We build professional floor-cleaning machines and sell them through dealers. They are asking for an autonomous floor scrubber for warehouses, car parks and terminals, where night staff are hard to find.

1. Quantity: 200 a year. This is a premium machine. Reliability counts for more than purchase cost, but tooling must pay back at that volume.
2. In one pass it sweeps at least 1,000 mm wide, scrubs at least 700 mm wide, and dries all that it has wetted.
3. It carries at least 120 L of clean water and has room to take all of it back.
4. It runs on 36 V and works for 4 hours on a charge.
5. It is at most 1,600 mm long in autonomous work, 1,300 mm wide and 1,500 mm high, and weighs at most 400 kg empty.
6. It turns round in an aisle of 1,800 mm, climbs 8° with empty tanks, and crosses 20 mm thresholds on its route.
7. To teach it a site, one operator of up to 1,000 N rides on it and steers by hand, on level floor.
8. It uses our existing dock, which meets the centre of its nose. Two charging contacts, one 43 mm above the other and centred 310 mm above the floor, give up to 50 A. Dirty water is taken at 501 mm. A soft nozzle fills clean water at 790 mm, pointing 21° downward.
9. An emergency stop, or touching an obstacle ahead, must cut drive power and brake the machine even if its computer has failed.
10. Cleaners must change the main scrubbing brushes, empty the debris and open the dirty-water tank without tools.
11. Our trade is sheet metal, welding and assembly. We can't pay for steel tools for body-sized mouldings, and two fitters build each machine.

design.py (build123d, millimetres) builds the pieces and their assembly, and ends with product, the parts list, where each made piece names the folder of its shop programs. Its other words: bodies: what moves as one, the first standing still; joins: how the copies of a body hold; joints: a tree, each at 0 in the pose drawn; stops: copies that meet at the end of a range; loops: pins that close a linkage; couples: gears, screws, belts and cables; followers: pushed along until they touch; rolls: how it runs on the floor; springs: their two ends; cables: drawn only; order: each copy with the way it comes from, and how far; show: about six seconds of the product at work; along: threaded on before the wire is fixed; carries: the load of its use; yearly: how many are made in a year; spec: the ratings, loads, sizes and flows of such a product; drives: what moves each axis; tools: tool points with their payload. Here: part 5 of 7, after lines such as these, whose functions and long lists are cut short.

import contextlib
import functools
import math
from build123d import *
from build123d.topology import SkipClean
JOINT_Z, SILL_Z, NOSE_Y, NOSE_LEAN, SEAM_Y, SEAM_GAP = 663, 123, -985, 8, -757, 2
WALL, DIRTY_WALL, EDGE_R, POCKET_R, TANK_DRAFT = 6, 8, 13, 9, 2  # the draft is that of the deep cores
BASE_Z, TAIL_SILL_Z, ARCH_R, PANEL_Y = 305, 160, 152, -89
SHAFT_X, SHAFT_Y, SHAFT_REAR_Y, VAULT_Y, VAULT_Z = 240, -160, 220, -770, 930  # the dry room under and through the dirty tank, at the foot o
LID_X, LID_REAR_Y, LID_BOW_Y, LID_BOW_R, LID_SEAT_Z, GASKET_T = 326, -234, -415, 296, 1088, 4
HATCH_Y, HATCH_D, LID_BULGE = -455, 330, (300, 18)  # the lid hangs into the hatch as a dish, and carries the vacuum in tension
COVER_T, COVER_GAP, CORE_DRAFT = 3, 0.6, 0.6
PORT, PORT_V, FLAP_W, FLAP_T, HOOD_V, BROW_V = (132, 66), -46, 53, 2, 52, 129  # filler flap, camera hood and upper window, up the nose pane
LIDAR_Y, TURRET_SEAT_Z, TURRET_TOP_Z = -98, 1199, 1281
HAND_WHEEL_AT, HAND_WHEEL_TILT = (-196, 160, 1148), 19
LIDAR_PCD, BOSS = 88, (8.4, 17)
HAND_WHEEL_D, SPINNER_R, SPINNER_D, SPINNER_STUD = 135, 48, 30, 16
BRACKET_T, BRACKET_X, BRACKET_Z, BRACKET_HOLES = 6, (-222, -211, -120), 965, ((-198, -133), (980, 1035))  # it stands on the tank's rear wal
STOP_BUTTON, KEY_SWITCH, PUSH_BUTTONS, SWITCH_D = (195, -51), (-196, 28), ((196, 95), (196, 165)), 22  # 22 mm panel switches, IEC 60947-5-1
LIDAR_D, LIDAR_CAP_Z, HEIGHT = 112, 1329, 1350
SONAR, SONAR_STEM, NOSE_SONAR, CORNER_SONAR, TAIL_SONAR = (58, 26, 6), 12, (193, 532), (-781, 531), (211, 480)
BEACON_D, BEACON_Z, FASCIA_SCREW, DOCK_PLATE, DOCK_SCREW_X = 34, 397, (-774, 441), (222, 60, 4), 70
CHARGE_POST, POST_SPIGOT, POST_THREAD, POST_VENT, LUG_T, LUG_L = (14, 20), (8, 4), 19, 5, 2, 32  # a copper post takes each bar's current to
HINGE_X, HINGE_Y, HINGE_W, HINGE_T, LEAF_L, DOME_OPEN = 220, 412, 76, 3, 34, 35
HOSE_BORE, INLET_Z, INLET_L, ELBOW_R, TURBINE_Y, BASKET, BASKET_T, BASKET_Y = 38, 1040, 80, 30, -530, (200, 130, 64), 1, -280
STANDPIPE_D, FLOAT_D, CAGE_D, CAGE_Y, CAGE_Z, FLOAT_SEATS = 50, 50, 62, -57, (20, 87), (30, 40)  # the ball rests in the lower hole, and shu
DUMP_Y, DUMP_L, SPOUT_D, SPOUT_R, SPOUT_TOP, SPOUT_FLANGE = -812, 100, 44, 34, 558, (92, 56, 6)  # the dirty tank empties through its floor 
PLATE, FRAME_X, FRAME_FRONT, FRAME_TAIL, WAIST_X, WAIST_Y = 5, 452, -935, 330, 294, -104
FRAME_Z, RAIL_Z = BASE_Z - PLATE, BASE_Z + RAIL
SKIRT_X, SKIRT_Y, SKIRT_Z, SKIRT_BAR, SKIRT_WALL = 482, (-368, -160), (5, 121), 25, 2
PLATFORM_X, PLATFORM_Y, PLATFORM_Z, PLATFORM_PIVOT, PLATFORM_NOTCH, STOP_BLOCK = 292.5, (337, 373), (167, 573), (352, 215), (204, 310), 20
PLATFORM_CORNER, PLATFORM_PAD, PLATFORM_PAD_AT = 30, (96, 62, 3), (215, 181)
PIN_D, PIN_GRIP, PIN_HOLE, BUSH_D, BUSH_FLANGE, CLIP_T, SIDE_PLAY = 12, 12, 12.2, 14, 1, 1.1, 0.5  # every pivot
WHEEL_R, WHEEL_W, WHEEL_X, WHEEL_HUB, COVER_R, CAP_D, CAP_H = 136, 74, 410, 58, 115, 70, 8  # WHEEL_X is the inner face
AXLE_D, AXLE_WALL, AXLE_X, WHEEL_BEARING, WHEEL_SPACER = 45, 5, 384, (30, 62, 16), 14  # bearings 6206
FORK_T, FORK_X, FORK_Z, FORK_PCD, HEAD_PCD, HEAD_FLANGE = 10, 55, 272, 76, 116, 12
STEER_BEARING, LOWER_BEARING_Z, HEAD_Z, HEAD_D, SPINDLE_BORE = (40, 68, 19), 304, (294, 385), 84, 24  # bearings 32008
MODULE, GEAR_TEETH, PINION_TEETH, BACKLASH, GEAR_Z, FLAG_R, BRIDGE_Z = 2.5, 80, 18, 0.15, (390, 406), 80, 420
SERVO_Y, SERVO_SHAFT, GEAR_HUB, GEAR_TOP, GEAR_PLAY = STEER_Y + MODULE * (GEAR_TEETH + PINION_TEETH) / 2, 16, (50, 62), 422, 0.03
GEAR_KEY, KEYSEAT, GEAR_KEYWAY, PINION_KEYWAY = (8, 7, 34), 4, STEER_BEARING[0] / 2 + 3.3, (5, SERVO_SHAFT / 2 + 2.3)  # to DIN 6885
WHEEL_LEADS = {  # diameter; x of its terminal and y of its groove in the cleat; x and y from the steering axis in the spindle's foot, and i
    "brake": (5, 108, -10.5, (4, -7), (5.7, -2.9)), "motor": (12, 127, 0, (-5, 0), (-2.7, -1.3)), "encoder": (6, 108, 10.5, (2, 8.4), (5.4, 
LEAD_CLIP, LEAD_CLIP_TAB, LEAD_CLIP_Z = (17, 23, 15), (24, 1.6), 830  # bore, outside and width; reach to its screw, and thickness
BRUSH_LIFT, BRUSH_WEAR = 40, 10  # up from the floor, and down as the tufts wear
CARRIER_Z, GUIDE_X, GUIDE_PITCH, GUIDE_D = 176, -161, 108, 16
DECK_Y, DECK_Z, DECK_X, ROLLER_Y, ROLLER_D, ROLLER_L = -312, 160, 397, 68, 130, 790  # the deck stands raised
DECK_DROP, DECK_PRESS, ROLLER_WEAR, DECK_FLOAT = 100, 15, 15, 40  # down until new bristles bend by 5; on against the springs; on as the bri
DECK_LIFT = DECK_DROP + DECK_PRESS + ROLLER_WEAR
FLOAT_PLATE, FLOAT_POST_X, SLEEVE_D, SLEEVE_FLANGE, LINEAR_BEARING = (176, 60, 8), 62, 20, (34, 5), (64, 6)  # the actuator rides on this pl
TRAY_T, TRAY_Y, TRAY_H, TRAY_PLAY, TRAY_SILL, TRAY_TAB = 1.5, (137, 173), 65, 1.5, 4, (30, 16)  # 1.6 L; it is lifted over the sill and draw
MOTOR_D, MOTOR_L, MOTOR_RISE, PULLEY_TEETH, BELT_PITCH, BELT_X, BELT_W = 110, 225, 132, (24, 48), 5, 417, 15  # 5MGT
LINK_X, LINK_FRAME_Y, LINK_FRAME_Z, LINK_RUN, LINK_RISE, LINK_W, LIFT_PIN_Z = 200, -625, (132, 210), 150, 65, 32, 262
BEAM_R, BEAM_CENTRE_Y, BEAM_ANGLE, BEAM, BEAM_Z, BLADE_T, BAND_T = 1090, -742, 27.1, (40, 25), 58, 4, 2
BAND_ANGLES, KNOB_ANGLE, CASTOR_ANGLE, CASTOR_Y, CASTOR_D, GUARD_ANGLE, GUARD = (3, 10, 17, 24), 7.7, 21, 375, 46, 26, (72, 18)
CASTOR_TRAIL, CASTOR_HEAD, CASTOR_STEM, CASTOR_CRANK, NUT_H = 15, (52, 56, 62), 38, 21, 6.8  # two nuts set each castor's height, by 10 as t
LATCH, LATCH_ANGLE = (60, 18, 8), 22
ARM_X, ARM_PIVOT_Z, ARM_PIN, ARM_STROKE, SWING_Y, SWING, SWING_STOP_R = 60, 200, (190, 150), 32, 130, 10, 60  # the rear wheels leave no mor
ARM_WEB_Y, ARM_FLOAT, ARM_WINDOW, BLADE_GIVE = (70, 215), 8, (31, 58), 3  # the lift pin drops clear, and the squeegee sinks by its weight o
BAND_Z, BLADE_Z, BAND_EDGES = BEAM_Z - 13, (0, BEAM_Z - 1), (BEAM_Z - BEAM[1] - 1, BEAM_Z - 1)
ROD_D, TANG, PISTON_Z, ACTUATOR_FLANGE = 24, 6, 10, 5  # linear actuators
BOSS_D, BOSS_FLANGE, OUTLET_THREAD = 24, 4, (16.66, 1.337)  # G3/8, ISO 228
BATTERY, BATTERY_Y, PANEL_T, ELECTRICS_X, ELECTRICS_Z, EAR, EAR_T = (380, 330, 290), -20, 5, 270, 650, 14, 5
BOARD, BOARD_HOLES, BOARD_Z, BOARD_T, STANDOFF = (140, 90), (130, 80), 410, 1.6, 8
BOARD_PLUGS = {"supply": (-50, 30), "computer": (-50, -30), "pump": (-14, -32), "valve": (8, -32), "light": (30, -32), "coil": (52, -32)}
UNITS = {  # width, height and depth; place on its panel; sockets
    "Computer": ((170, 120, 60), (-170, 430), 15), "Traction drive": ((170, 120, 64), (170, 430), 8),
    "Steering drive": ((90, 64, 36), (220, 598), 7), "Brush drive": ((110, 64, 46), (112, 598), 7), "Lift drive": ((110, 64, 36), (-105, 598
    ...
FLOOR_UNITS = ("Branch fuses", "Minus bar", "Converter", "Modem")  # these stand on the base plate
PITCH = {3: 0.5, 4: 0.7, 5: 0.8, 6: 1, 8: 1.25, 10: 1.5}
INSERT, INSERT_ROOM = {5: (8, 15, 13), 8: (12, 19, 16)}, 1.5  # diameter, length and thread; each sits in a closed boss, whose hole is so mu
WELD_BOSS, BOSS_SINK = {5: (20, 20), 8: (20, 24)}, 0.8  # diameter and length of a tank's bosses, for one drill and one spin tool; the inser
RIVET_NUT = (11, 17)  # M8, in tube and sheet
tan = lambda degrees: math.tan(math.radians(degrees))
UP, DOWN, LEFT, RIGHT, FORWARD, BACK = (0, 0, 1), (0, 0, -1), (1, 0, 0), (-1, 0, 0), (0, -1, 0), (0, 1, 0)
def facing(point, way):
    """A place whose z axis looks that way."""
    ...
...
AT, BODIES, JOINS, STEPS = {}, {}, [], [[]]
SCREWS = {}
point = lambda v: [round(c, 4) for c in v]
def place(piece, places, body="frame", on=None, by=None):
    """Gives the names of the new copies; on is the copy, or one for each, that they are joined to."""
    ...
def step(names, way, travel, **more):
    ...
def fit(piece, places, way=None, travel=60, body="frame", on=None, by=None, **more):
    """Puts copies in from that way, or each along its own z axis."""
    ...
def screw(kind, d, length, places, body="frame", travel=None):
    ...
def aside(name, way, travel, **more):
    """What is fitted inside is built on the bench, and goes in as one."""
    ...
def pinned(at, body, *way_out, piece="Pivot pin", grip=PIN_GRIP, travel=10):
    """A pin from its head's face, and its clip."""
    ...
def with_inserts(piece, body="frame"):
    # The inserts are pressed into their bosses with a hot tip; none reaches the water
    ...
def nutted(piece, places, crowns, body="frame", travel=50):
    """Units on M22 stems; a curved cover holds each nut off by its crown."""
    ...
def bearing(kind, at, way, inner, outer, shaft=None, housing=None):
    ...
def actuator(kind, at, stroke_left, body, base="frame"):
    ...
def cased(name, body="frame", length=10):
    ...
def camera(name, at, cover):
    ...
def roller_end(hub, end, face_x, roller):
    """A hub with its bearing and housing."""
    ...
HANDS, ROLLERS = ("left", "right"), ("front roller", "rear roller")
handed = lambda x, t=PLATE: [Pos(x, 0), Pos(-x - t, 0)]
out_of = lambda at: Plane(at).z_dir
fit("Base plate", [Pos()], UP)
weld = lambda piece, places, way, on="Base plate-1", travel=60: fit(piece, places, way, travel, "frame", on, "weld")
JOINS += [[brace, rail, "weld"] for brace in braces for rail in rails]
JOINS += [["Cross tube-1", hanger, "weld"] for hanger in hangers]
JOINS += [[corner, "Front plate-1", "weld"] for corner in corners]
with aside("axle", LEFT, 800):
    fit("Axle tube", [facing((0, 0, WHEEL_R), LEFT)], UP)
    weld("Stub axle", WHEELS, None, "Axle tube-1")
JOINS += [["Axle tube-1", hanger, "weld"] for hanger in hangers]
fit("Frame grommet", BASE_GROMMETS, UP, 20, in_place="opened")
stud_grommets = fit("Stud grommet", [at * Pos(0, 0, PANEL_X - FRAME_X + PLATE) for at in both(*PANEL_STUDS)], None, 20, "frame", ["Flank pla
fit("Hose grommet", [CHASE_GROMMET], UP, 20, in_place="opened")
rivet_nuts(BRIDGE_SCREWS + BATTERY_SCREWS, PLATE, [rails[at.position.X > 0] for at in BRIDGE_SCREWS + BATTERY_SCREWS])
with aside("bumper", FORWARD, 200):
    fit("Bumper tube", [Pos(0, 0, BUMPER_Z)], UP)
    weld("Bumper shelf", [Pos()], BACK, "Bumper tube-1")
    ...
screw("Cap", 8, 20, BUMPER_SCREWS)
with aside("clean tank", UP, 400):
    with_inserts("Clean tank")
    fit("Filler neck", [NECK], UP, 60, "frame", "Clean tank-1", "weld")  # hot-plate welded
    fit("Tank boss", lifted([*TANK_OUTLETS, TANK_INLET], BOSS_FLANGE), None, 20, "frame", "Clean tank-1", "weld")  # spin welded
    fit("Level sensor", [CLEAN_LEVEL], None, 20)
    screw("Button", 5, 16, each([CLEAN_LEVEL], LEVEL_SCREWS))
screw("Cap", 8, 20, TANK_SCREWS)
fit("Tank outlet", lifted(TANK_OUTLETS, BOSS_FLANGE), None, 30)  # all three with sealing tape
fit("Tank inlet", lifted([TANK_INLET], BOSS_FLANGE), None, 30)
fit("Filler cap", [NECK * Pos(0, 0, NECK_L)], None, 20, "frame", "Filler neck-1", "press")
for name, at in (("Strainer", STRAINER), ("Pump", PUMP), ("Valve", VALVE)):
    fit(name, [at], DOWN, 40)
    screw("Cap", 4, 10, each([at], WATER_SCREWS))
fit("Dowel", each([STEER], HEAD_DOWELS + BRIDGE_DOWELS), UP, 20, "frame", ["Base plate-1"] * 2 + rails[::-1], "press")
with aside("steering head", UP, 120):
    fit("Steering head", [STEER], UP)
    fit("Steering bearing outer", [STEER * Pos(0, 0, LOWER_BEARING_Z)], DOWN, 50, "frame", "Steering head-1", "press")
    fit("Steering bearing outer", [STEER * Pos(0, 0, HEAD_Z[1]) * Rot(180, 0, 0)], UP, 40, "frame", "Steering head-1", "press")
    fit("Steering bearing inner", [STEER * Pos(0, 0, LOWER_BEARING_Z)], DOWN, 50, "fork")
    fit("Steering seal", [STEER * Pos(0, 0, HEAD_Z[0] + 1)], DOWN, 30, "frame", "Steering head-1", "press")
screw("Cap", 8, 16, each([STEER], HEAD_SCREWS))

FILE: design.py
with aside("fork", DOWN, 300):
    fit("Fork plate", [STEER], UP, 60, "fork")
    fit("Fork cheek", CHEEKS, DOWN, 60, "fork", "Fork plate-1", "weld")
    fit("Spindle", [STEER], UP, 40, "fork")
    screw("Cap", 8, 20, each([STEER], FORK_SCREWS), "fork")
    fit("Lead cleat", [STEER * CLEAT_AT, *turned_over([STEER * CLEAT_AT])], DOWN, 40, "fork")  # the leads are threaded through the spindle, and laid in between
    screw("Cap", 4, 30, each([STEER * CLEAT_AT], CLEAT_SCREWS), "fork")
    step(place("Traction gearbox", [DRIVE], "fork") + place("Traction motor", [DRIVE], "fork") + place("Drive wheel", [DRIVE], "drive wheel"), DOWN, 200)
    screw("Cap", 10, 25, each(CHEEKS, lifted(CHEEK_HOLES, FORK_T)), "fork")
fit("Steering bearing inner", [STEER * Pos(0, 0, HEAD_Z[1]) * Rot(180, 0, 0)], UP, 70, "fork")
fit("Key", [STEER * Plane((STEER_BEARING[0] / 2 - KEYSEAT, 0, KEY_Z), x_dir=UP, z_dir=LEFT).location], None, 20, "fork")
fit("Steering gear", [STEER], UP, 60, "fork")
fit("Lock nut", [STEER * Pos(0, 0, GEAR_TOP)], UP, 30, "fork")
screw("Cap", 8, 12, [STEER * FLAG], "fork")  # its head trips the limit switches, and meets the stop pins just past them
with aside("steering drive", UP, 100):
    fit("Steering bridge", [STEER], UP)
    weld("Stop pin", each([STEER], STEER_STOPS), DOWN, "Steering bridge-1")
    weld("Lead mast", [STEER], UP, "Steering bridge-1")
    step(place("Steering servo", [SERVO]) + place("Servo shaft", [SERVO], "pinion"), UP, 70)
    screw("Cap", 6, 16, each([SERVO], SERVO_SCREWS))
    fit("Steering pinion", [Pos(0, SERVO_Y)], DOWN, 50, "pinion")
    screw("Set", 5, 8, [Pos(0, SERVO_Y) * PINION_SET_SCREW], "pinion")
    fit("Limit switch", each([STEER], LIMIT_SWITCHES), UP, 20)
screw("Cap", 8, 20, BRIDGE_SCREWS)
fit("Lead clip", [STEER * LEAD_CLIP_AT], FORWARD, 30)  # shut with the wheel straight ahead
screw("Cap", 6, 10, [STEER * LEAD_CLIP_AT * LEAD_CLIP_SCREW])

# Rear wheels
for hand, at in zip(HANDS, WHEELS):
    body = f"{hand} rear wheel"
    with aside(body, out_of(at), 90):
        wheel, = fit("Rear wheel", [at], UP, 50, body)
        bearing("Wheel", at, out_of(at) * -1, "frame", body, None, wheel)
        fit("Wheel spacer", [at * Pos(0, 0, WHEEL_BEARING[2])], None, 60)
        bearing("Wheel", at * Pos(0, 0, WHEEL_BEARING[2] + WHEEL_SPACER), out_of(at), "frame", body, None, wheel)
    fit("Axle washer", [at * Pos(0, 0, AXLE_SEAT)], None, 40)
    fit("Axle nut", [at * Pos(0, 0, AXLE_SEAT + 3)], None, 40)
    fit("Wheel cover", [at * Pos(0, 0, WHEEL_HUB + COVER_SHEET / 2)], None, 40, body)
    fit("Wheel cap", [at * Pos(0, 0, WHEEL_HUB + COVER_SHEET)], None, 40, body, wheel, "press")

# The deck's float: two posts, and on them the sprung plate that carries the actuator
fit("Float post", FLOAT_POSTS, UP, 20)
screw("Cap", 8, 20, turned_over(lifted(FLOAT_POSTS, -PLATE)))
with aside("deck float", UP, 130):
    fit("Float plate", [FLOAT_AT], UP, 50, "deck float")
    fit("Linear bearing", turned_over(lifted(FLOAT_POSTS, FLOAT_PLATE[2] + LINEAR_BEARING[1])), UP, 20, "deck float")
    screw("Cap", 4, 12, each(lifted(FLOAT_POSTS, FLOAT_PLATE[2]), GUIDE_SCREWS), "deck float", 80)
DECK_SPRINGS = fit("Deck spring", lifted(FLOAT_POSTS, SPRING_SEAT), UP, 50)
fit("Spring sleeve", lifted(FLOAT_POSTS, FLOAT_POST_L), UP, 90)
screw("Cap", 8, 90, lifted(FLOAT_POSTS, FLOAT_POST_L + SLEEVE_L + SLEEVE_FLANGE[1]))

# The deck is built on the bench, and hung on its links
with aside("deck", DOWN, 400):
    fit("Deck hood", [DECK], UP, 60, "deck")
    deck_weld = lambda piece, places, way, on="Deck hood-1": fit(piece, places, way, 60, "deck", on, "weld")
    deck_weld("Tray rail", [DECK], DOWN)
    with aside("spray bar", UP, 60):
        fit("Spray bar", [DECK * SPRAY_AT], UP, 60, "deck")
        deck_weld("Spray nipple", [DECK * SPRAY_AT * NIPPLE], None, "Spray bar-1")
    deck_weld("Deck lug", each([DECK], handed(LINK_X - PLATE)), UP)
    deck_weld("Lift rib", [DECK * Pos(-TANG / 2 - 0.15 - PLATE, 0)], UP)
    for piece, at, way in zip(("Deck end", "Right deck end"), DECK_ENDS, (LEFT, RIGHT)):
        end, = deck_weld(piece, [at], way)
        JOINS += [["Spray bar-1", end, "weld"], ["Tray rail-1", end, "weld"]]
    for at, way, roller in zip(DECK_ENDS, (LEFT, RIGHT), ROLLERS):
        roller_end("Drive hub", at * DRIVE_END, END_X, roller)
        step(place("Roller motor", [at * MOTOR_END], "deck") + place("Motor shaft", [at * MOTOR_END], f"{roller} motor"), Vector(way) * -1, 45)
        screw("Cap", 6, 16, each([at * MOTOR_END], MOTOR_SCREWS), "deck")
        fit("Hub key", [at * DRIVE_END * HUB_KEY_AT], None, 12, roller)
        for pulley, where, set_screw, length, body in (("Small pulley", on_deck_end(BELT_X, 0, MOTOR_RISE), SMALL_SET_SCREW, 6, f"{roller} motor"), ("Large pulley", on_deck_end(BELT_X, -ROLLER_Y), LARGE_SET_SCREW, 8, roller)):
            fit(pulley, [at * where], way, 45, body)
            screw("Set", 5, length, [at * where * set_screw], body, 32)
        fit("Belt", [at], way, 30, "deck", in_place="wound")
        fit("Belt cover", [at * BELT_COVER_AT], way, 45, "deck")
        screw("Button", 4, 6, each([at * BELT_COVER_AT], BELT_COVER_SCREWS), "deck", 40)
LINKS = [f"{hand} {height} link" for hand in HANDS for height in ("lower", "upper")]
for body, front, rear in zip(LINKS, LINK_PINS, DECK_PINS):
    with aside(body, out_of(front), 14, path=[point(out_of(front) * 14), [0, -15, 0], [0, 0, -400]]):
        link, = fit("Deck link", [Plane(front.position, x_dir=rear.position - front.position, z_dir=out_of(front)).offset(BUSH_FLANGE).location], UP, 50, body)
        fit("Bush", [front, rear], None, -20, body, link, "press")
    pinned(front * Pos(0, 0, BUSH_FLANGE + PLATE + 0.15), "frame")
    pinned(rear * Pos(0, 0, BUSH_FLANGE + PLATE + 0.15), "deck")
actuator("Deck", DECK_LIFT_AT, DECK_LIFT, "deck rod", "deck float")
pinned(facing((TANG / 2, DECK_Y, LIFT_PIN_Z), LEFT), "deck rod", [0, -190, 0], [0, 0, -400])

# Side brushes
for hand, at, lift, guides in zip(HANDS, BRUSHES, BRUSH_LIFTS, (GUIDES[:2], GUIDES[2:])):
    carrier, brush = f"{hand} brush carrier", f"{hand} brush"
    fit("Linear bearing", guides, UP, 80)
    screw("Cap", 4, 10, each(guides, GUIDE_SCREWS))
    actuator("Brush", lift, BRUSH_WEAR, carrier)
    with aside(carrier, DOWN, 180):
        fit("Brush carrier", [at], UP, 50, carrier)
        step(place("Brush gearmotor", [at], carrier) + place("Brush shaft", [at], brush), DOWN, 40)
        screw("Cap", 6, 16, each([at], GEARMOTOR_SCREWS), carrier)
        fit("Guide rod", lifted(guides, CARRIER_Z + PLATE - BASE_Z), UP, 30, carrier)
        screw("Cap", 8, 20, each([at], CARRIER_SCREWS[::2]), carrier)
    screw("Cap", 8, 20, [at * CARRIER_SCREWS[1]], carrier)
    fit("Side brush", [at], DOWN, 50, brush)
    screw("Cap", 6, 16, [at * BRUSH_SCREW], brush)

# Squeegee and platform
with aside("squeegee arm", BACK, 60, path=[[0, 100, 0], [0, 0, -250]]):
    fit("Arm web", [Pos()], UP, 50, "squeegee arm")
    cheeks = fit("Arm cheek", handed(ARM_X - PLATE), UP, 50, "squeegee arm", "Arm web-1", "weld")
    SWING_STOP_PIN, = fit("Stop pin", [SWING_STOP], DOWN, 30, "squeegee arm", "Arm web-1", "weld")
    fit("Bush", ARM_PINS, None, -20, "squeegee arm", cheeks, "press")
    with aside("swing plate", DOWN, 40):
        fit("Swing plate", [Pos()], UP, 50, "squeegee")
        fit("Suction stub", [STUB], UP, 50, "squeegee", "Swing plate-1", "weld")
        fit("Bush", [SWING_PIN], UP, 20, "squeegee", "Swing plate-1", "press")
    pinned(SWING_PIN * Pos(0, 0, BUSH_FLANGE + PLATE + 0.15), "squeegee arm")
for at in ARM_PINS:
    pinned(at * Pos(0, 0, BUSH_FLANGE + PLATE + 0.15), "frame", [0, 45, 0], [0, 0, -300])
actuator("Squeegee", ARM_LIFT_AT, ARM_FLOAT, "squeegee rod")
pinned(facing((ARM_LIFT_AT.position.X - TANG / 2, *ARM_PIN), RIGHT), "squeegee rod", piece="Lift pin", grip=TANG + 0.3, travel=16)
with aside("squeegee", DOWN, 80):
    fit("Squeegee beam", [BEAM_AT], UP, 50, "squeegee")
    fit("Front blade", [BEAM_AT], FORWARD, 40, "squeegee")
    fit("Front band", [BEAM_AT], FORWARD, 40, "squeegee")
    fit("Rear blade", [BEAM_AT], BACK, 40, "squeegee")
    with aside("rear band", BACK, 40):
        fit("Rear band", [BEAM_AT], UP, 50, "squeegee")
        fit("Band latch", [BEAM_AT * on_beam(LATCH_ANGLE, BAND_Z, BAND_OUT) * Rot(-90, 0, 0)], None, 20, "squeegee", "Rear band-1", "weld")  # spot welded, away from the rubber
    screw("Button", 5, 16, each([BEAM_AT], [*BAND_SCREWS[-1], *BAND_SCREWS[1]]), "squeegee")
    for hand, end, guard, arm in zip(HANDS, *[each([BEAM_AT], places) for places in (BEAM_ENDS, GUARDS, CASTOR_ARMS)]):
        fit("End flap", [end], None, 20, "squeegee")
        screw("Button", 5, 12, [end * Pos(0, 0, BLADE_T)], "squeegee")
        fit("Guard sleeve", [guard], UP, 30, "squeegee")
        fit("Guard roller", [guard * Pos(0, 0, 0.1)], UP, 30, f"{hand} guard roller")
        fit("Long knob", [guard * Pos(0, 0, GUARD[1] + 0.6)], UP, 45, "squeegee")
        fit("Castor arm", [arm], UP, 30, "squeegee")
        screw("Cap", 6, 20, each([arm], CASTOR_ARM_SCREWS), "squeegee")
        foot, seat_z = arm * Pos(0, CASTOR_REACH, -BEAM_Z), BEAM_Z + CASTOR_CRANK
        with aside(f"{hand} castor", DOWN, 40):
            step(place("Castor stem", [foot], "squeegee") + place("Castor fork", [foot], f"{hand} castor swivel") + place("Castor wheel", [foot * CASTOR_AXLE], f"{hand} castor"), UP, 30)
            fit("Castor nut", [foot * Pos(0, 0, seat_z - NUT_H)], UP, 40, "squeegee")
        fit("Castor nut", [foot * Pos(0, 0, seat_z + PLATE)], UP, 20, "squeegee")
fit("Knob", each([BEAM_AT], BEAM_KNOBS), UP, 26, "squeegee")
fit("Tail sonar", TAIL_SONARS, None, 20)
fit("Platform catch", [PLATFORM_CATCH], None, 20)
fit("Platform sensor", [PLATFORM_SENSOR], None, 20)
with aside("platform", BACK, 100):
    fit("Platform", [Pos()], UP, 50, "platform")
    fit("Platform pad", both(facing((PLATFORM_PAD_AT[0], PLATFORM_Y[1], PLATFORM_PAD_AT[1]), BACK)), None, 20, "platform", "Platform-1", "weld")
    fit("Bush", PLATFORM_PINS, None, -20, "platform", "Platform-1", "press")
    fit("Platform mat", [Pos()], FORWARD, 50, "platform", "Platform-1", "glue")
    step(place("Pedal", [PEDAL], "platform") + place("Pedal treadle", [PEDAL], "pedal"), FORWARD, 40)
    screw("Button", 5, 12, each([PEDAL], PEDAL_SCREWS), "platform")
for at in PLATFORM_PINS:
    pinned(at * Pos(0, 0, BUSH_FLANGE + PLATE + 0.15), "frame")

# Electrics, fascia and service door
with aside("electrics", UP, 100):
    fit("Electrics panel", [Pos()], UP)
    fit("Panel grommet", PANEL_GROMMETS, None, 20, in_place="opened")
    fit("Standoff", each([BOARD_AT], grid(*BOARD_HOLES)), None, 12)
    fit("Power board", [BOARD_AT * Pos(0, 0, STANDOFF)], None, 30)
    screw("Cap", 3, 6, each([BOARD_AT], grid(*BOARD_HOLES, STANDOFF + BOARD_T)))
    fit("Dump spout", [Pos()], BACK, 30)
    screw("Cap", 5, 10, SPOUT_SCREWS)
    fit("Dump cuff", [Pos(0, DUMP_Y, SPOUT_TOP)], UP, 30, "frame", "Dump spout-1", "press")
screw("Cap", 5, 10, ELECTRICS_SCREWS)

for name in [*CONTROLS, *FLOOR_UNITS]:
    cased(name)
fit("Battery", [Pos(0, BATTERY_Y, RAIL_Z)], UP, 340)
screw("Cap", 8, 20, BATTERY_SCREWS)
fit("Switch panel", [Pos()], LEFT, 120)
screw("Button", 5, 16, SWITCH_PANEL_SCREWS)
for name in SWITCHGEAR:
    cased(name)
catches = fit("Door catch", DOOR_CATCHES, None, 20)
with aside("door", LEFT, 60):  # it has no hinge: it is pulled off its two magnets
    with_inserts("Door")
    fit("Door strike", DOOR_STRIKES, None, 20, "frame", catches, "magnet")
with aside("fascia", FORWARD, 260):
    fit("Fascia", [Pos()], UP)
    nutted("Sonar", FRONT_SONARS, (0.1, 0.3) * 2, travel=20)
    nutted("Beacon", [BEACON], [0.1], travel=20)
    fit("Front light", [Pos()], FORWARD, 40, "frame", "Fascia-1", "glue")
    fit("Charge block", [CHARGE], None, 20, "frame", "Fascia-1", "glue")
    for pole, at in zip(("plus", "minus"), each([CHARGE], CHARGE_BARS)):
        with aside(f"{pole} bar", out_of(at), 40):
            bar, = fit("Charge bar", [at], UP)
            fit("Charge post", [at], None, -20, "frame", bar, "braze")
    screw("Cap", 4, 12, each(each([CHARGE], CHARGE_BARS), CHARGE_SCREWS))
    fit("Cable lug", CHARGE_LUGS, None, 20)
    screw("Cap", 6, 20, lifted(CHARGE_LUGS, LUG_T))
fit("Dock plate", [DOCK], None, 70)
screw("Cap", 5, 12, DOCK_SCREWS, travel=70)
fit("Dock flap", [DOCK * Pos(0, 0, DOCK_PLATE[2])], None, 70, "frame", "Dock plate-1", "glue")
screw("Button", 5, 16, FASCIA_SCREWS)

# The dirty tank is fitted out on the bench, and hinged on
for hand, at in zip(HANDS, both(LOWER_LEAF)):
    fit(f"{hand.title()} lower leaf", [Pos()], BACK, 40)
    screw("Button", 8, 16, each([at], LEAF_SCREWS))
for hand, at, foot in zip(HANDS, STRUTS, STRUT_FEET):
    step(place("Strut rod", [at], f"{hand} strut rod") + place("Strut cylinder", [at], f"{hand} strut cylinder"), UP, 400)
    fit("Shoulder screw", [foot], None, 40, path=[point(out_of(foot) * 40), [0, 0, 400]])
with aside("dirty tank", UP, 300):
    with_inserts("Dirty tank", "dome")
    fit("Drain spigot", [DRAIN_FOOT, DUMP], None, 30, "dome", "Dirty tank-1", "weld")  # spin welded
    fit("Inlet pipe", [INLET * Pos(0, 0, -1)], None, 100, "dome", "Dirty tank-1", "weld")
    fit("Inlet elbow", [INLET * Pos(0, 0, -INLET_L - 1)], None, -24, "dome", "Inlet pipe-1", "press", path=[point(out_of(INLET) * -24), [0, -80, 0], [0, 0, 260]])
    fit("Lead conduit", LEAD_CONDUITS, None, 260, "dome", "Dirty tank-1", "weld")
    fit("Nose conduit", [NOSE_CONDUIT_AT], None, 220, "dome", "Dirty tank-1", "weld")
    fit("Turbine", [TURBINE], None, 40, "dome")
    screw("Cap", 5, 16, each([TURBINE], TURBINE_SCREWS), "dome")
    step(place("Float valve", [FLOAT_VALVE], "dome", "Dirty tank-1", "weld") + place("Float ball", [FLOAT_VALVE * Pos(0, CAGE_Y, FLOAT_LOW)], "float"), UP, 260)
    fit("Level sensor", [DIRTY_LEVEL], None, 10, "dome")
    screw("Button", 5, 16, each([DIRTY_LEVEL], LEVEL_SCREWS), "dome")
    fit("Strut plate", STRUT_HEADS, None, 20, "dome")
    screw("Button", 5, 16, each(STRUT_HEADS, STRUT_PLATE_SCREWS), "dome")
    fit("Basket", [Pos(0, BASKET_Y, VAULT_Z + DIRTY_WALL)], UP, 260, "dome", "Dirty tank-1", "rests", path=[[0, 0, 3], [125, 0, 0], [0, 0, 39], [0, -130, 0], [-125, 0, 0], [0, 0, 260]])
    fit("Hatch seal", [Pos(0, HATCH_Y, LID_SEAT_Z)], UP, 40, "dome", in_place="opened")
    cased("Sensor hub", "dome", 16)
    fit("Lift tab", [Pos()], DOWN, 30, "dome")
    screw("Button", 5, 12, LIFT_TAB_SCREWS, "dome")
    wheel_at = HAND_WHEEL_PLANE.location
    with aside("steering column", FORWARD, 20, path=[[20, -20, 0], [0, 0, 300]]):
        fit("Wheel bracket", [Pos()], UP, 50, "dome")
        step(place("Encoder", [wheel_at], "dome") + place("Encoder shaft", [wheel_at], "hand wheel"), out_of(wheel_at) * -1, 90)
        screw("Cap", 5, 16, each([wheel_at], ENCODER_SCREWS), "dome")
    screw("Cap", 5, 16, BRACKET_SCREWS, "dome")
    fit("Dump valve", [DUMP], None, 40, "dome", "Drain spigot-2", "press")  # pushed on, under a band clamp that isn't drawn
    clips = fit("Hose clip", HOSE_CLIPS, None, 70, "dome")
    screw("Button", 5, 12, lifted(HOSE_CLIPS, 2), "dome")
    fit("Drain hose", [Pos()], BACK, 80, "dome", "Drain spigot-1", "press", in_place="threaded")  # laid in its groove; its elbow has a band clamp too
    JOINS += [[clip, "Drain hose-1", "clamp"] for clip in clips]
    with aside("nose panel", out_of(NOSE), 110):
        fit("Nose panel", [NOSE], UP, 50, "dome")
        for name, at in zip(("hood", "brow"), each([NOSE], NOSE_CAMERAS)):
            camera(name, at, "Nose panel-1")
    screw("Button", 5, 12, each([NOSE], NOSE_SCREWS), "dome")
    fit("Filler flap", [NOSE * Pos(0, PORT_V, FLAP_W)], None, 20, "dome", "Nose panel-1", "glue")
    for hand, at, pod, sonar, places in zip(HANDS, both(FLANK), both(POD), both(FLANK_SONAR_AT), (FLANK_SCREWS_AT, [mirrored(at) for at in FLANK_SCREWS_AT])):
        with aside(f"{hand} flank", out_of(at), 100):
            flank, = fit(f"{hand.title()} flank", [at], UP, 50, "dome")
            camera(hand, pod, flank)
            nutted("Flank sonar", [sonar], [0], "dome", 20)
        screw("Button", 5, 12, places, "dome")
    for end, at in zip(("Front", "Rear"), HANDLE_FEET):
        fit(f"{end} handle pad", [Pos()], out_of(at), 20, "dome")
    fit("Handle foot", HANDLE_FEET, None, 26, "dome")
    fit("Handle", [Plane((HANDLE_FEET[0].position + HANDLE_FEET[1].position) / 2, x_dir=Plane(HANDLE).x_dir, z_dir=out_of(HANDLE)).offset(HANDLE_SEAT).location], None, 30, "dome")
    screw("Set", 5, 8, each(HANDLE_FEET, [HANDLE_SET_SCREW]), "dome")
    for hand, at in zip(HANDS, both(UPPER_LEAF)):
        fit(f"{hand.title()} upper leaf", [Pos()], BACK, 40, "dome")
        screw("Button", 8, 16, each([at], LEAF_SCREWS), "dome")
for at in both(facing((HINGE_X + HINGE_W / 2 + 0.3, HINGE_Y, JOINT_Z), LEFT)):
    pinned(at, "frame", piece="Hinge pin", grip=HINGE_W + 0.6)
for at in STRUT_HEADS:
    fit("Shoulder screw", [at], None, 60, "dome", path=[point(out_of(at) * 60), [0, 0, 500]])
with aside("console", out_of(wheel_at), 100):
    fit("Console", [Pos()], UP, 50, "dome")
    fit("Console seal", [Pos()], out_of(wheel_at) * -1, 100, "dome", "Console-1", "glue")
    fit("Column grommet", [wheel_at], None, 20, "dome", in_place="opened")
    with aside("turret", UP, 40):
        fit("Turret", [TURRET], UP, 50, "dome")
        step(place("Lidar", [Pos(0, LIDAR_Y, TURRET_TOP_Z)], "dome") + place("Lidar cap", [Pos(0, LIDAR_Y, LIDAR_CAP_Z)], "dome"), UP, 30)
        screw("Cap", 5, 12, each([TURRET], LIDAR_SCREWS), "dome")
    fit("Turret screw", each([TURRET], TURRET_SCREWS), None, 20, "dome")
    fit("Screen", [SCREEN_PLANE.location], None, 30, "dome")
    screw("Button", 4, 8, each([SCREEN_PLANE.location], SCREEN_SCREWS), "dome")
    for piece, at, crown in zip(("Stop button", "Key switch", "Push button", "Push button"), SWITCHES, (0.1, 0.1, 0.1, 0.32)):
        nutted(piece, [at], [crown], "dome")
    fit("Rear light", [Pos()], out_of(REAR_LIGHT_LEAD), 20, "dome", "Console-1", "glue")
screw("Button", 5, 12, CONSOLE_SCREWS_AT, "dome")
fit("Hand wheel", [wheel_at], None, 40, "hand wheel")
screw("Set", 5, 10, [wheel_at * HAND_WHEEL_SET_SCREW], "hand wheel", 70)
fit("Spinner", [wheel_at * SPINNER], None, 20, "hand wheel")

# What the operator takes out goes into the finished machine, without tools: rollers, tray, lower panels and lid
for at, way, roller in zip(DECK_ENDS[::-1], (RIGHT, LEFT), ROLLERS):
    fit("Roller", [at * on_deck_end(0, ROLLER_Y)], way, 900, roller)
    with aside(f"door of the {roller}", way, 120):
        fit("Roller door", [at], UP, 30, "deck")
        roller_end("Idler hub", at * IDLE_END, END_X + PLATE, roller)
    fit("Thumb screw", each([at], ROLLER_DOOR_SCREWS), None, 100, "deck")
with aside("tray", UP, TRAY_SILL + 1, path=[[0, 0, TRAY_SILL + 1], [-900, 0, 0]]):
    tray, = fit("Debris tray", [DECK], UP, 50, "deck", "Tray rail-1", "rests")
    fit("Tray back", [DECK], BACK, 20, "deck", tray, "weld")
for hand, way, skirt, grommets, on_side in zip(HANDS, (LEFT, RIGHT), handed(SKIRT_X), (stud_grommets[:3], stud_grommets[3:]), (list, lambda places: [mirrored(at) for at in places])):
    with aside(f"{hand} lower panel", way, 80):
        with_inserts(f"{hand.title()} lower panel")
        fit("Ball stud", on_side(PANEL_STUDS), None, 14, "frame", grommets, "snap")
        bar, = fit("Skirt bar", on_side([SKIRT_BAR_AT]), DOWN, 30)
        screw("Cap", 5, 12, on_side(each([SKIRT_BAR_AT], SKIRT_SCREWS)), travel=40)
        fit("Skirt", [skirt], way, 40, "frame", bar, "glue")
fit("Lid", [Pos()], UP, 120, "lid")


# ======== The product
def made(material, finish, *names):
    return {name: {"folder": name.lower().replace(" ", "_"), "material": material, "finish": finish} for name in names}


def bought(name, finish, grams=None, threads=(), material=None, **more):
    known = {"grams": grams, "threads": list(threads), "material": material}
    return {"bought": name, "finish": finish, **{key: value for key, value in known.items() if value}, **more}


def thread(at, d, z0, z1, male=False, pitch=None):
    return {"male": male, "d": d, "pitch": pitch or PITCH[d], "from": point((at * Pos(0, 0, z0)).position), "to": point((at * Pos(0, 0, z1)).position)}


tapped = lambda places, d, under, depth: [thread(at, d, -under, -under - depth) for at in places]
stud = lambda d, z0, z1, pitch=None: [thread(Pos(), d, z0, z1, True, pitch)]
STEEL, STAINLESS, ALUMINIUM = "mild steel S235", "stainless steel 304", "aluminium 6061-T6"
WHITE, GREY, BLACK = "#f1f1f1 plastic", "#38393b plastic", "#151516 plastic"
WHEEL_DRIVE = "horizontal wheel drive, motor 36 V 1200 W, 30:1 gearbox, 12 N m spring-applied brake, encoder, tyre 250 x 94"
SERVO_UNIT = "servo motor 36 V 200 W with absolute encoder and 50:1 planetary gearbox"
TORSION_CABLE = "polyurethane robot cable, rated for torsion of 180 degrees a metre each way"
ROLLER_MOTOR, BRUSH_MOTOR = "brushless motor 36 V 750 W 1500 rpm IP65 with keyed shaft", "worm gear motor 36 V 90 W 110 rpm with lip seal"
CASTOR, GAS_SPRING, ENCODER, LIDAR = "swivel castor 46 x 20 with stem M8 x 38", "gas spring 350 N, stroke 200, with eyes and locking tube", "steer-by-wire sensor 24 V with friction brake, shaft 20 in its own ball bearings for 1500 N", "3D lidar 24 V 9 W, 16 channels"
FLOAT_UNIT, PEDAL_UNIT = "float shut-off with hollow ball 50 and weld-in standpipe 50", "sprung throttle pedal 24 V IP67, two Hall channels and a presence switch"
actuator_unit = lambda stroke, newtons: f"linear actuator 36 V 40 W, {newtons} N, stroke {stroke}, self-locking, with end switches"

PIECES = {
    **made("HDPE", WHITE, "Dirty tank", "Lid", "Inlet pipe", "Drain spigot", "Lead conduit", "Nose conduit"),
    **made("HDPE", GREY, "Clean tank", "Door", "Left lower panel", "Right lower panel", "Filler neck"),
    **made("ABS", WHITE, "Console", "Left flank", "Right flank", "Nose panel", "Turret", "Camera bezel"),
    **made("ABS", BLACK, "Fascia", "Belt cover"),
    **made("PA12", WHITE, "Front handle pad", "Rear handle pad"),
    **made("PA12", BLACK, "Charge block", "Dump spout"),
    **made(STEEL, "black paint", "Base plate", "Rail", "Head brace", "Frame stub", "Stop pin", "Cross tube", "Arm lug", "Rear hanger", "Stop block", "Flank plate", "Skirt bar", "Front plate", "Corner plate", "Link hanger", "Strut lug", "Fascia post", "Axle tube", "Stub axle",
           "Bumper tube", "Bumper shelf", "Fork plate", "Fork cheek", "Steering bridge", "Brush carrier", "Dock plate", "Lift tab", "Tail hood", "Arm web", "Arm cheek"),
    **made(STEEL, "dark grey paint", "Platform", "Platform pad"),
    **made(STEEL, "zinc steel", "Electrics panel", "Switch panel", "Steering head", "Wheel spacer", "Strut plate", "Wheel bracket", "Float plate", "Spring sleeve"),
    **made("steel C45", "blackened steel", "Spindle", "Steering gear", "Steering pinion"),
    **made(STAINLESS, "stainless steel", "Deck hood", "Tray rail", "Deck end", "Right deck end", "Deck lug", "Lift rib", "Spray bar", "Spray nipple", "Roller door", "Debris tray", "Tray back", "Deck link", "Drive hub", "Idler hub", "Pivot pin", "Lift pin", "Hinge pin", "Swing plate", "Suction stub",
           "Front band", "Rear band", "Guard sleeve", "Castor arm", "Basket", "Handle", "Handle foot", "Spinner", "Left lower leaf", "Right lower leaf", "Left upper leaf", "Right upper leaf"),
    **made("hardened shaft steel", "chrome", "Guide rod", "Float post"),
    **made("spring steel", "zinc steel", "Deck spring"),
    **made(ALUMINIUM, "aluminium", "Bearing housing", "Wheel cap"),
    **made(ALUMINIUM, "black paint", "Squeegee beam"),
    **made("aluminium 5052-H32", "aluminium", "Wheel cover"),
    **made("copper", "copper", "Charge bar", "Charge post"),
    **made("acetal (POM)", BLACK, "Guard roller", "Hand wheel"),
    **made("rubber NR", "#c4201c rubber", "Front blade", "Rear blade", "End flap"),
    **made("rubber EPDM", "black rubber", "Skirt", "Platform mat", "Dock flap"),
    **made("rubber EPDM", "#e6e6e6 rubber", "Filler flap"),
    **made("FR4", "green", "Power board"),
    **made(STEEL, "black paint", "Lead mast"),
    **made("PA12", BLACK, "Lead cleat"),
    **{name: bought(size, "stainless steel", material=STAINLESS) for name, size in SCREWS.items()},
    "Turret screw": {"bought": "TAPPING 4.2x16"},
    "Clip": bought("DIN6799 9", "stainless steel", material=STAINLESS),
    "Drive pin": bought("ISO2338 6x40", "stainless steel", material=STAINLESS),
    "Dowel": bought("ISO2338 6x12", "stainless steel", material=STAINLESS),
    "Axle washer": {"bought": "ISO7089 M20"},
    "Axle nut": {"bought": "ISO4035 M20x1.5"},
    "Castor nut": bought("ISO4032 M8", "stainless steel", material=STAINLESS),
    "Lock nut": bought("self-locking bearing nut GUK M40 x 1.5", "zinc steel", 80, [thread(Pos(), 40, 0, 9, pitch=1.5)], "steel"),
    "Switch nut": bought("panel nut M22 x 1", "zinc steel", 5, [thread(Pos(), SWITCH_D, 0, 3, pitch=1)], "brass"),
    "Key": bought("parallel key DIN 6885 A 8 x 7 x 34", "steel", material="steel"),
    "Hub key": bought("parallel key DIN 6885 A 6 x 6 x 14", "stainless steel", material=STAINLESS),
    "Rivet nut": bought("knurled flush rivet nut M8", "stainless steel", None, [thread(Pos(), 8, 0, -RIVET_NUT[1])], STAINLESS),
    "Ball stud": bought("ball stud 10 with thread M5 x 10", "stainless steel", None, stud(5, 0, -10), STAINLESS),
    "Stud grommet": bought("snap grommet for a 12 hole in 5 plate", "black rubber", material="rubber EPDM"),
    "Thumb screw": bought("knurled thumb screw DIN 464 M5 x 10", "stainless steel", None, stud(5, 0, -10), STAINLESS),

    "Shoulder screw": bought("shoulder screw ISO 7379 10 x 25, M8", "blackened steel", None, stud(8, 0, -13), "steel"),
    "Standoff": bought("hexagon standoff M3 x 8, male-female", "brass", None, stud(3, 0, -PANEL_T) + [thread(Pos(), 3, STANDOFF, 1)], "brass"),
    **{f"Weld boss M{d}": bought(f"blind spin-weld boss {across_boss} x {length} for an M{d} insert", BLACK, material="HDPE") for d, (across_boss, length) in WELD_BOSS.items()},
    **{f"Insert M{d}": bought(f"knurled closed-end heat-set insert M{d}", "brass", None, [thread(Pos(), d, 0, -depth)], "brass") for d, (_, _, depth) in INSERT.items()},
    "Frame grommet": bought("open grommet for a 24 hole in 5 plate", "black rubber", material="rubber EPDM"),
    "Panel grommet": bought("open grommet for a 30 hole in 5 plate", "black rubber", material="rubber EPDM"),
    "Hose grommet": bought("open grommet for a 60 hole in 5 plate", "black rubber", material="rubber EPDM"),
    "Lead clip": bought("cushioned P-clip 17 x 15, for M6", "zinc steel", 14, material="steel"),
    "Bush": bought("flanged plain bush 12 x 14 x 6", "bronze", material="phosphor bronze"),
    "Knob": bought("star knob 40 with stud M8 x 22", BLACK, 35, stud(8, 0, -22)),
    "Long knob": bought("star knob 40 with stud M8 x 36", BLACK, 40, stud(8, 0, -36)),
    **{f"Roller bearing {race}": bought("sealed stainless ball bearing 6004-2RS, 20 x 42 x 12", "stainless steel", material="stainless steel") for race in ("inner", "outer")},
    **{f"Wheel bearing {race}": bought("sealed ball bearing 6206-2RS, 30 x 62 x 16", "steel", material="steel") for race in ("inner", "outer")},
    **{f"Steering bearing {race}": bought("taper roller bearing 32008, 40 x 68 x 19", "steel", material="steel") for race in ("inner", "outer")},
    "Steering seal": bought("shaft seal 50 x 68 x 8", "black rubber", material="rubber NBR"),
    "Linear bearing": bought("flanged linear ball bearing LMF16LUU", "stainless steel", 190),
    "Rear wheel": bought("wheel 272 x 74, polyurethane tyre on aluminium, bore 62", "#747678 plastic", 5200),
    "Traction gearbox": bought(WHEEL_DRIVE, "#b4b6b8 paint", 12000, tapped(CHEEK_HOLES, 10, FORK_X - 17, 17)),
    "Traction motor": bought(WHEEL_DRIVE, "#2a2a2c paint", 11000, tapped(CHEEK_HOLES, 10, -FORK_X, 17)),
    "Drive wheel": bought(WHEEL_DRIVE, BLACK, 7000),
    "Steering servo": bought(SERVO_UNIT, "black paint", 3900, tapped(SERVO_SCREWS, 6, PLATE, 12)),
    "Servo shaft": bought(SERVO_UNIT, "steel"),
    "Limit switch": bought("inductive proximity switch M12, 24 V", "nickel", 30, stud(12, 0, -9, 1)),
    "Deck actuator": bought(actuator_unit(DECK_LIFT, 1500), "aluminium", 1650), "Deck actuator rod": bought(actuator_unit(DECK_LIFT, 1500), "stainless steel", 400),
    "Brush actuator": bought(actuator_unit(BRUSH_LIFT + BRUSH_WEAR, 400), "aluminium", 900), "Brush actuator rod": bought(actuator_unit(BRUSH_LIFT + BRUSH_WEAR, 400), "stainless steel", 300, [thread(Pos(), 8, -BRUSH_REACH, 19 - BRUSH_REACH)]),
    "Squeegee actuator": bought(actuator_unit(ARM_STROKE + ARM_FLOAT, 1000), "aluminium", 1100), "Squeegee actuator rod": bought(actuator_unit(ARM_STROKE + ARM_FLOAT, 1000), "stainless steel", 400),
    "Brush gearmotor": bought(BRUSH_MOTOR, "#9a9c9e paint", 2450, tapped(GEARMOTOR_SCREWS, 6, PLATE, 14)),
    "Brush shaft": bought(BRUSH_MOTOR, "stainless steel", None, tapped([BRUSH_SCREW], 6, 4, 16)),
    "Side brush": bought("conical side brush 350, polypropylene tufts", BLACK, 700, material="PP"),
    "Roller": bought("cylindrical scrubbing brush 130 x 790, nylon", "#2c2c2e plastic", 3200, material="PA6"),
    "Roller motor": bought(ROLLER_MOTOR, "black paint", 7800, tapped(MOTOR_SCREWS, 6, PLATE, 14)), "Motor shaft": bought(ROLLER_MOTOR, "stainless steel"),
    "Small pulley": bought("flanged timing pulley 24-5MGT-15, bore 12 with keyway", "aluminium", None, tapped([SMALL_SET_SCREW], 5, 0, 6), "aluminium"),
    "Large pulley": bought("hubless timing pulley 48-5MGT-15, bore 20 with keyway", "aluminium", None, tapped([LARGE_SET_SCREW], 5, 0, 8), "aluminium"),
    "Belt": bought("timing belt GT3 480-5MGT-15", "black rubber", 30, material="rubber CR"),
    "Castor stem": bought(CASTOR, "blackened steel", 45, stud(8, CASTOR_HEAD[2], CASTOR_HEAD[2] + CASTOR_STEM)), "Castor fork": bought(CASTOR, "blackened steel", 90), "Castor wheel": bought(CASTOR, BLACK, 35),
    "Band latch": bought("weld-on toggle latch 60", "stainless steel", material=STAINLESS),
    "Strut rod": bought(GAS_SPRING, "chrome", 250), "Strut cylinder": bought(GAS_SPRING, "black paint", 300),
    "Strainer": bought("water strainer, 80 mesh, two inlets and shut-off", "clear", 220, material="PP"),
    "Pump": bought("diaphragm pump 24 V 30 W, 3 L/min", BLACK, 900),
    "Valve": bought("solenoid water valve 24 V 6 W", BLACK, 200),
    "Tank boss": bought("spin-weld tank boss G3/8", GREY, None, [thread(Pos(), OUTLET_THREAD[0], 0, -12, pitch=OUTLET_THREAD[1])], "HDPE"),
    **{name: bought(f"hose tail {d}, G3/8", GREY, None, stud(OUTLET_THREAD[0], 0, -10, OUTLET_THREAD[1]), "PP") for name, d in (("Tank outlet", 10), ("Tank inlet", 16))},
    "Dump valve": bought("motorised drain valve 24 V 5 W, socket 38, plain tail 44", BLACK, 750),
    "Dump cuff": bought("push-fit rubber cuff 44 with lip", "black rubber", material="rubber EPDM"),
    "Inlet elbow": bought("push-on rubber elbow 38", "black rubber", material="rubber EPDM"),
    "Console seal": bought("adhesive closed-cell foam tape 20 x 3", "black rubber", 15, material="foam"),
    "Column grommet": bought("grommet for a 36 hole in 3 plate", "black rubber", material="rubber EPDM"),
    "Cable lug": bought("tinned copper tube lug 16 mm2, M6", "nickel", material="copper"),
    "Level sensor": bought("capacitive level strip 24 V, for the outside of a tank", BLACK, 60),
    "Filler cap": bought("vented push-on tank cap 60", "black rubber", material="rubber EPDM"),
    "Turbine": bought("vacuum turbine 36 V 650 W, 18 kPa, bypass, with gasket", "aluminium", 3200),
    "Float valve": bought(FLOAT_UNIT, BLACK, material="HDPE"), "Float ball": bought(FLOAT_UNIT, WHITE, 30, material="PP"),
    "Hatch seal": bought("clip-on edge seal ring 330", "black rubber", material="rubber EPDM"),
    "Drain hose": bought("drain hose 38 bore with elbow, cuff and cap", "#3a3a3c rubber", 600, material="rubber EPDM", flexible=True),
    "Hose clip": bought("spring pipe clip 45", "#d8d8d8 plastic", material="PP"),
    "Door catch": bought("catch with pot magnet 20 x 55, stud M5", "nickel", 90, stud(5, 0, -5)),
    "Door strike": bought("steel strike disc 24 with stud M5", "zinc steel", None, stud(5, 0, -7), "steel"),
    "Platform catch": bought("catch with pot magnet 32 x 33, 150 N, stud M5", "nickel", 110, stud(5, 0, -7)),
    "Platform sensor": bought("two-channel inductive safety switch 24 V, range 8, with stud M5", "nickel", 50, stud(5, 0, -7)),
    "Pedal": bought(PEDAL_UNIT, BLACK, 320), "Pedal treadle": bought(PEDAL_UNIT, BLACK, 110),
    "Battery": bought("lithium iron phosphate battery 36 V 200 Ah with protection, thermistors and CAN", "#26282c paint", 65000),
    "Computer": bought("fanless navigation computer 24 V 60 W with inertial unit and safe inputs", "#26282c paint", 1900),
    "Traction drive": bought("traction motor drive 36 V 120 A with brake output and power studs", "aluminium", 1800),
    "Steering drive": bought("servo drive 36 V 20 A", "#26282c paint", 300),
    "Brush drive": bought("three-channel motor drive 36 V 3 x 30 A", "aluminium", 600),
    "Lift drive": bought("six-channel H-bridge drive 36 V 6 x 8 A", "#26282c paint", 350),
    "Converter": bought("DC-DC converter 36 V to 24 V 15 A", "aluminium", 350),
    "Safety relay": bought("two-channel safety relay 24 V with four input pairs, two contactor outputs and a brake contact", "yellow plastic", 380),
    "Modem": bought("Ethernet switch with wireless modem 24 V 6 W", "#26282c paint", 180),
    "Sensor hub": bought("sealed USB, Ethernet and signal hub 24 V 5 W with two switched outputs", BLACK, 600),
    "Fuse block": bought("fuse block 58 V with fuses 150 A, 63 A and 20 A", BLACK, 220),
    "Branch fuses": bought("fuse block 58 V with bolt-down fuses 125 A, 100 A, 50 A and 25 A, and a cover", BLACK, 300),
    "Minus bar": bought("covered busbar 250 A with seven studs", BLACK, 260),
    "Isolator": bought("two-pole battery isolator switch 48 V 200 A", "red plastic", 300),
    "Main contactor": bought("contactor 48 V 200 A with precharge and mirror contact, coil 24 V", BLACK, 450),
    "Second contactor": bought("contactor 48 V 200 A with mirror contact, coil 24 V", BLACK, 430),
    "Charge contactor": bought("contactor 48 V 100 A, coil 24 V", BLACK, 400),
    "Lidar": bought(LIDAR, "#0c0c0e plastic", 650, tapped(turned_over(ring(LIDAR_PCD, 3, 0, 90)), 5, 0, 10)), "Lidar cap": bought(LIDAR, "aluminium", 200),
    "Scanner": bought("2D lidar 24 V 3 W", BLACK, 130),
    "Camera": bought("colour and depth camera USB 5 V 2.5 W", "#101012 plastic", 70, tapped(CAMERA_SCREWS, 3, 3, 7)),
    "Sonar": bought("twin ultrasonic sensor 24 V, M22", "#2a2a2c plastic", 25, stud(SWITCH_D, 0, -SONAR_STEM, 1)),
    "Flank sonar": bought("twin ultrasonic sensor 24 V, M22, white", "#dcdcdc plastic", 25, stud(SWITCH_D, 0, -SONAR_STEM, 1)),
    "Tail sonar": bought("ultrasonic sensor 24 V with stud M5", "#55575a plastic", 20, stud(5, 0, -7)),
    "Beacon": bought("infrared docking receiver 24 V, M22", "#3c3c40 plastic", 15, stud(SWITCH_D, 0, -SONAR_STEM, 1)),
    "Front light": bought("adhesive LED strip 24 V 10 W in opal sleeve, 28 wide", "white plastic", 110, material="PVC"),
    "Rear light": bought("adhesive LED strip 24 V 6 W in opal sleeve, 30 wide", "white plastic", 50, material="PVC"),
    "Safety edge": bought("adhesive safety contact edge 28, two channels", "black rubber", 600, material="rubber EPDM"),
    "Screen": bought("touch screen 10.1 inch 24 V 8 W IP65", "#18191b plastic", 700, tapped(SCREEN_SCREWS, 4, COVER_T, 6)),
    "Stop button": bought("emergency stop button 22 mm, two NC contacts", "#d01c1c plastic", 60, stud(SWITCH_D, 0, -42, 1)),
    "Key switch": bought("key switch 22 mm 24 V", "chrome", 50, stud(SWITCH_D, 0, -42, 1)),
    "Push button": bought("push button 22 mm 24 V", "stainless steel", 30, stud(SWITCH_D, 0, -42, 1)),
    "Encoder": bought(ENCODER, "aluminium", 520, tapped(ENCODER_SCREWS, 5, BRACKET_T, 12)), "Encoder shaft": bought(ENCODER, "stainless steel", 250)}

PIECES["Spinner"]["threads"], PIECES["Hand wheel"]["threads"] = stud(8, 0, -SPINNER_STUD), tapped([SPINNER], 8, 0, 18)


def joint(name, on, at, axis, moves=None, kind="hinge", **more):
    return {"name": name, "type": kind, "on": on, "moves": moves or name, "at": point(at), "axis": point(axis), **more}


def drive(name, fixed, moving, rated, peak, speed, brake=False):
    return {"joint": name, "by": [fixed, moving], "rated": rated, "peak": peak, "speed": speed, "brake": brake}


JOINTS = [
    joint("steering", "frame", STEER.position, UP, "fork", range=[-90, 90]),
    joint("pinion", "frame", SERVO.position, UP),
    joint("drive wheel", "fork", DRIVE.position, LEFT),
    joint("deck float", "frame", FLOAT_AT.position, UP, kind="slide", range=[0, DECK_FLOAT], after={"deck lift": -DECK_DROP}),
    joint("deck lift", "deck float", DECK_LIFT_AT.position, UP, "deck rod", "slide", range=[-DECK_LIFT, 0], after={"deck float": 0}),
    *[joint(link, "frame", at.position, LEFT) for link, at in zip(LINKS, LINK_PINS)],
    joint("deck", LINKS[0], DECK_PINS[0].position, LEFT),
    joint("squeegee lift", "frame", ARM_LIFT_AT.position, UP, "squeegee rod", "slide", range=[-ARM_FLOAT, ARM_STROKE]),
    joint("squeegee arm", "frame", ARM_PINS[0].position, LEFT, range=[-3, 10.5]),  # it has no stops of its own: the lift pin and the floor end its travel
    joint("squeegee swing", "squeegee arm", SWING_PIN.position, UP, "squeegee", range=[-SWING, SWING], holds_by="load"),
    joint("platform", "frame", PLATFORM_PINS[0].position, RIGHT, range=[0, 90], holds_by=["Platform catch-1", "Platform-1"]),
    joint("pedal", "platform", (PEDAL * PEDAL_AXLE).position, LEFT, range=[0, PEDAL_TRAVEL], holds_by="hand", after={"platform": 90}),
    joint("dirty tank", "frame", HINGE, RIGHT, "dome", range=[0, DOME_OPEN], holds_by=["Strut rod-1", "Strut cylinder-1"]),  # opened empty; the locking tube holds it up
    joint("hand wheel", "dome", HAND_WHEEL_AT, HAND_WHEEL_PLANE.z_dir, holds_by=["Encoder-1", "Encoder shaft-1"]),
    joint("float", "dome", (FLOAT_VALVE * Pos(0, CAGE_Y)).position, UP, kind="slide", range=[0, FLOAT_HIGH - FLOAT_LOW], holds_by="load"),
    joint("lid", "dome", (0, HATCH_Y, LID_SEAT_Z), UP, kind="slide", range=[0, 120], loose=True)]
LOOPS = [{"between": [link, "deck"], "at": point(at.position), "axis": LEFT} for link, at in zip(LINKS[1:], DECK_PINS[1:])] + [
    {"between": ["deck", "deck rod"], "type": "slot", "at": [0, DECK_Y, LIFT_PIN_Z], "axis": LEFT, "along": BACK}]
COUPLES = [{"follows": "pinion", "drive": "steering", "ratio": -GEAR_TEETH / PINION_TEETH, "between": ["Steering pinion-1", "Steering gear-1"]}]
DRIVES = [drive("drive wheel", "Traction motor-1", "Drive wheel-1", 97, 260, 640, True), drive("steering", "Steering servo-1", "Servo shaft-1", 100, 250, 80),
          drive("deck lift", "Deck actuator-1", "Deck actuator rod-1", 1500, 2000, 15, True), drive("squeegee lift", "Squeegee actuator-1", "Squeegee actuator rod-1", 1000, 1300, 10, True)]
for k, (hand, roller) in enumerate(zip(HANDS, ROLLERS)):
    n, end = k + 1, DECK_ENDS[k]
    JOINTS += [
        joint(f"{hand} rear wheel", "frame", WHEELS[k].position, LEFT),
        joint(f"{hand} brush lift", "frame", BRUSH_LIFTS[k].position, UP, f"{hand} brush carrier", "slide", range=[-BRUSH_WEAR, BRUSH_LIFT]),
        joint(f"{hand} brush", f"{hand} brush carrier", BRUSHES[k].position, UP),
        joint(roller, "deck", (end * DRIVE_END).position, LEFT),
        joint(f"{roller} motor", "deck", (end * MOTOR_END).position, LEFT),
        joint(f"{hand} guard roller", "squeegee", AT["Guard roller"][k].position, UP),
        joint(f"{hand} castor swivel", "squeegee", AT["Castor stem"][k].position, UP),
        joint(f"{hand} castor", f"{hand} castor swivel", AT["Castor wheel"][k].position, LEFT),
        joint(f"{hand} strut rod", "frame", STRUTS[k].position, LEFT),
        joint(f"{hand} strut", f"{hand} strut rod", STRUTS[k].position, STRUT_RUN.normalized(), f"{hand} strut cylinder", "slide")]
    LOOPS += [{"between": [f"{hand} strut cylinder", "dome"], "at": point(STRUTS[k].position + STRUT_RUN), "axis": LEFT}]
    COUPLES += [{"follows": f"{roller} motor", "drive": roller, "between": [f"Small pulley-{n}", f"Large pulley-{n}"], "belt": f"Belt-{n}"}]
    DRIVES += [drive(roller, f"Roller motor-{n}", f"Motor shaft-{n}", 9, 20, 4500), drive(f"{hand} brush", f"Brush gearmotor-{n}", f"Brush shaft-{n}", 5.5, 12, 660),
               drive(f"{hand} brush lift", f"Brush actuator-{n}", f"Brush actuator rod-{n}", 400, 500, 10, True)]

def cable(d, finish, *route):
    """A route of plugs (places, which look along the lead), corners, and the names of the bodies that carry what follows."""
    bend, body, corners = 3.2 * d, "frame", []
    for item in route:
        if isinstance(item, str):
            body = item
        elif isinstance(item, Location):
            ends = [(body, item.position), (body, (item * Pos(0, 0, bend + 2)).position)]
            corners += ends[::-1] if corners else ends
        else:
            corners.append((body, Vector(item)))
    ways = [(b - a).normalized() for (_, a), (_, b) in zip(corners, corners[1:])]
    through = [[corners[0][0], point(corners[0][1]), point(ways[0])]]
    for (body, corner), before, after in zip(corners[1:], ways, ways[1:]):
        reach = bend * tan(before.get_angle(after) / 2)
        through += [[body, point(corner - before * reach), point(before)], [body, point(corner + after * reach), point(after)]] if reach > 0.1 else []
    return {"d": d, "finish": f"{finish} rubber", "through": through + [[corners[-1][0], point(corners[-1][1]), point(ways[-1])]]}


socket = lambda name, k: UNIT_AT[name] * unit_sockets(name)[k] * Pos(0, 0, 6)
terminal = lambda name, way, x=398, z=0: facing((x, UNITS[name][1][0] + way[1] * UNITS[name][0][0] / 2, UNITS[name][1][1] + z), way)
on_board = lambda plug: BOARD_AT * Pos(*BOARD_PLUGS[plug], STANDOFF + BOARD_T)
behind = lambda at, depth: at * Pos(0, 0, -depth) * Rot(180, 0, 0)
off = lambda at, y: (at.position.X, y, at.position.Z)  # straight back from a socket
over = lambda at, z: (at.position.X, at.position.Y, z)
in_nose = lambda *corners: [tuple((NOSE * Pos(corner)).position) for corner in corners]
BATTERY_PLUS, BATTERY_MINUS, BATTERY_CAN = each([Pos(0, BATTERY_Y, RAIL_Z)], lifted(BATTERY_POSTS, 14))
CHARGE_PLUS, CHARGE_MINUS = each(CHARGE_LUGS, [facing((LUG_L, 0, 4.25), LEFT)])
lift_top = lambda at, stroke: at * Pos(0, 0, stroke + 150)


def patch(d, finish, one, other, y):
    """A lead between two sockets of the electrics panel, standing off to y."""
    return cable(d, finish, one.position, off(one, y), off(other, y), other.position)


def to_panel(d, finish, plug, y, *route):
    return cable(d, finish, *route, "frame", off(plug, y), plug.position)


def from_floor(d, finish, foot, z, plug, y, *route):
    """A lead that rises to z from a unit on the base plate."""
    return to_panel(d, finish, plug, y, foot.position, over(foot, z), *route)


def from_wheel(lead, finish, plug, y, drop, *route):
    """From the wheel drive through the fork's cleat, straight up the steering axis to the mast's clip, and over in a service loop that falls to drop."""
    d, terminal_x, groove, foot, head = WHEEL_LEADS[lead]
    low, top = CLEAT_AT.position.Z, LEAD_CLIP_Z + 5 * d
    about_axis = lambda *corners: [tuple((STEER * Pos(corner)).position) for corner in corners]
    on_fork = about_axis((terminal_x, groove, 200), (terminal_x, groove, low), (FORK_X + FORK_T, groove, low), (*foot, low))
    return {"name": f"{lead} lead, {TORSION_CABLE}", **to_panel(d, finish, plug, y, "fork", *on_fork, "frame", *about_axis((*head, top), (*drop[:2], top), drop), *route)}


def to_hub(k, d, *route):
    plug = socket("Sensor hub", k)
    return cable(d, "black", "dome", *route, (-150, plug.position.Y, plug.position.Z), plug.position)


from_console = lambda k, *route: to_hub(k, 4, *route, (-150, socket("Sensor hub", k).position.Y, 1064))
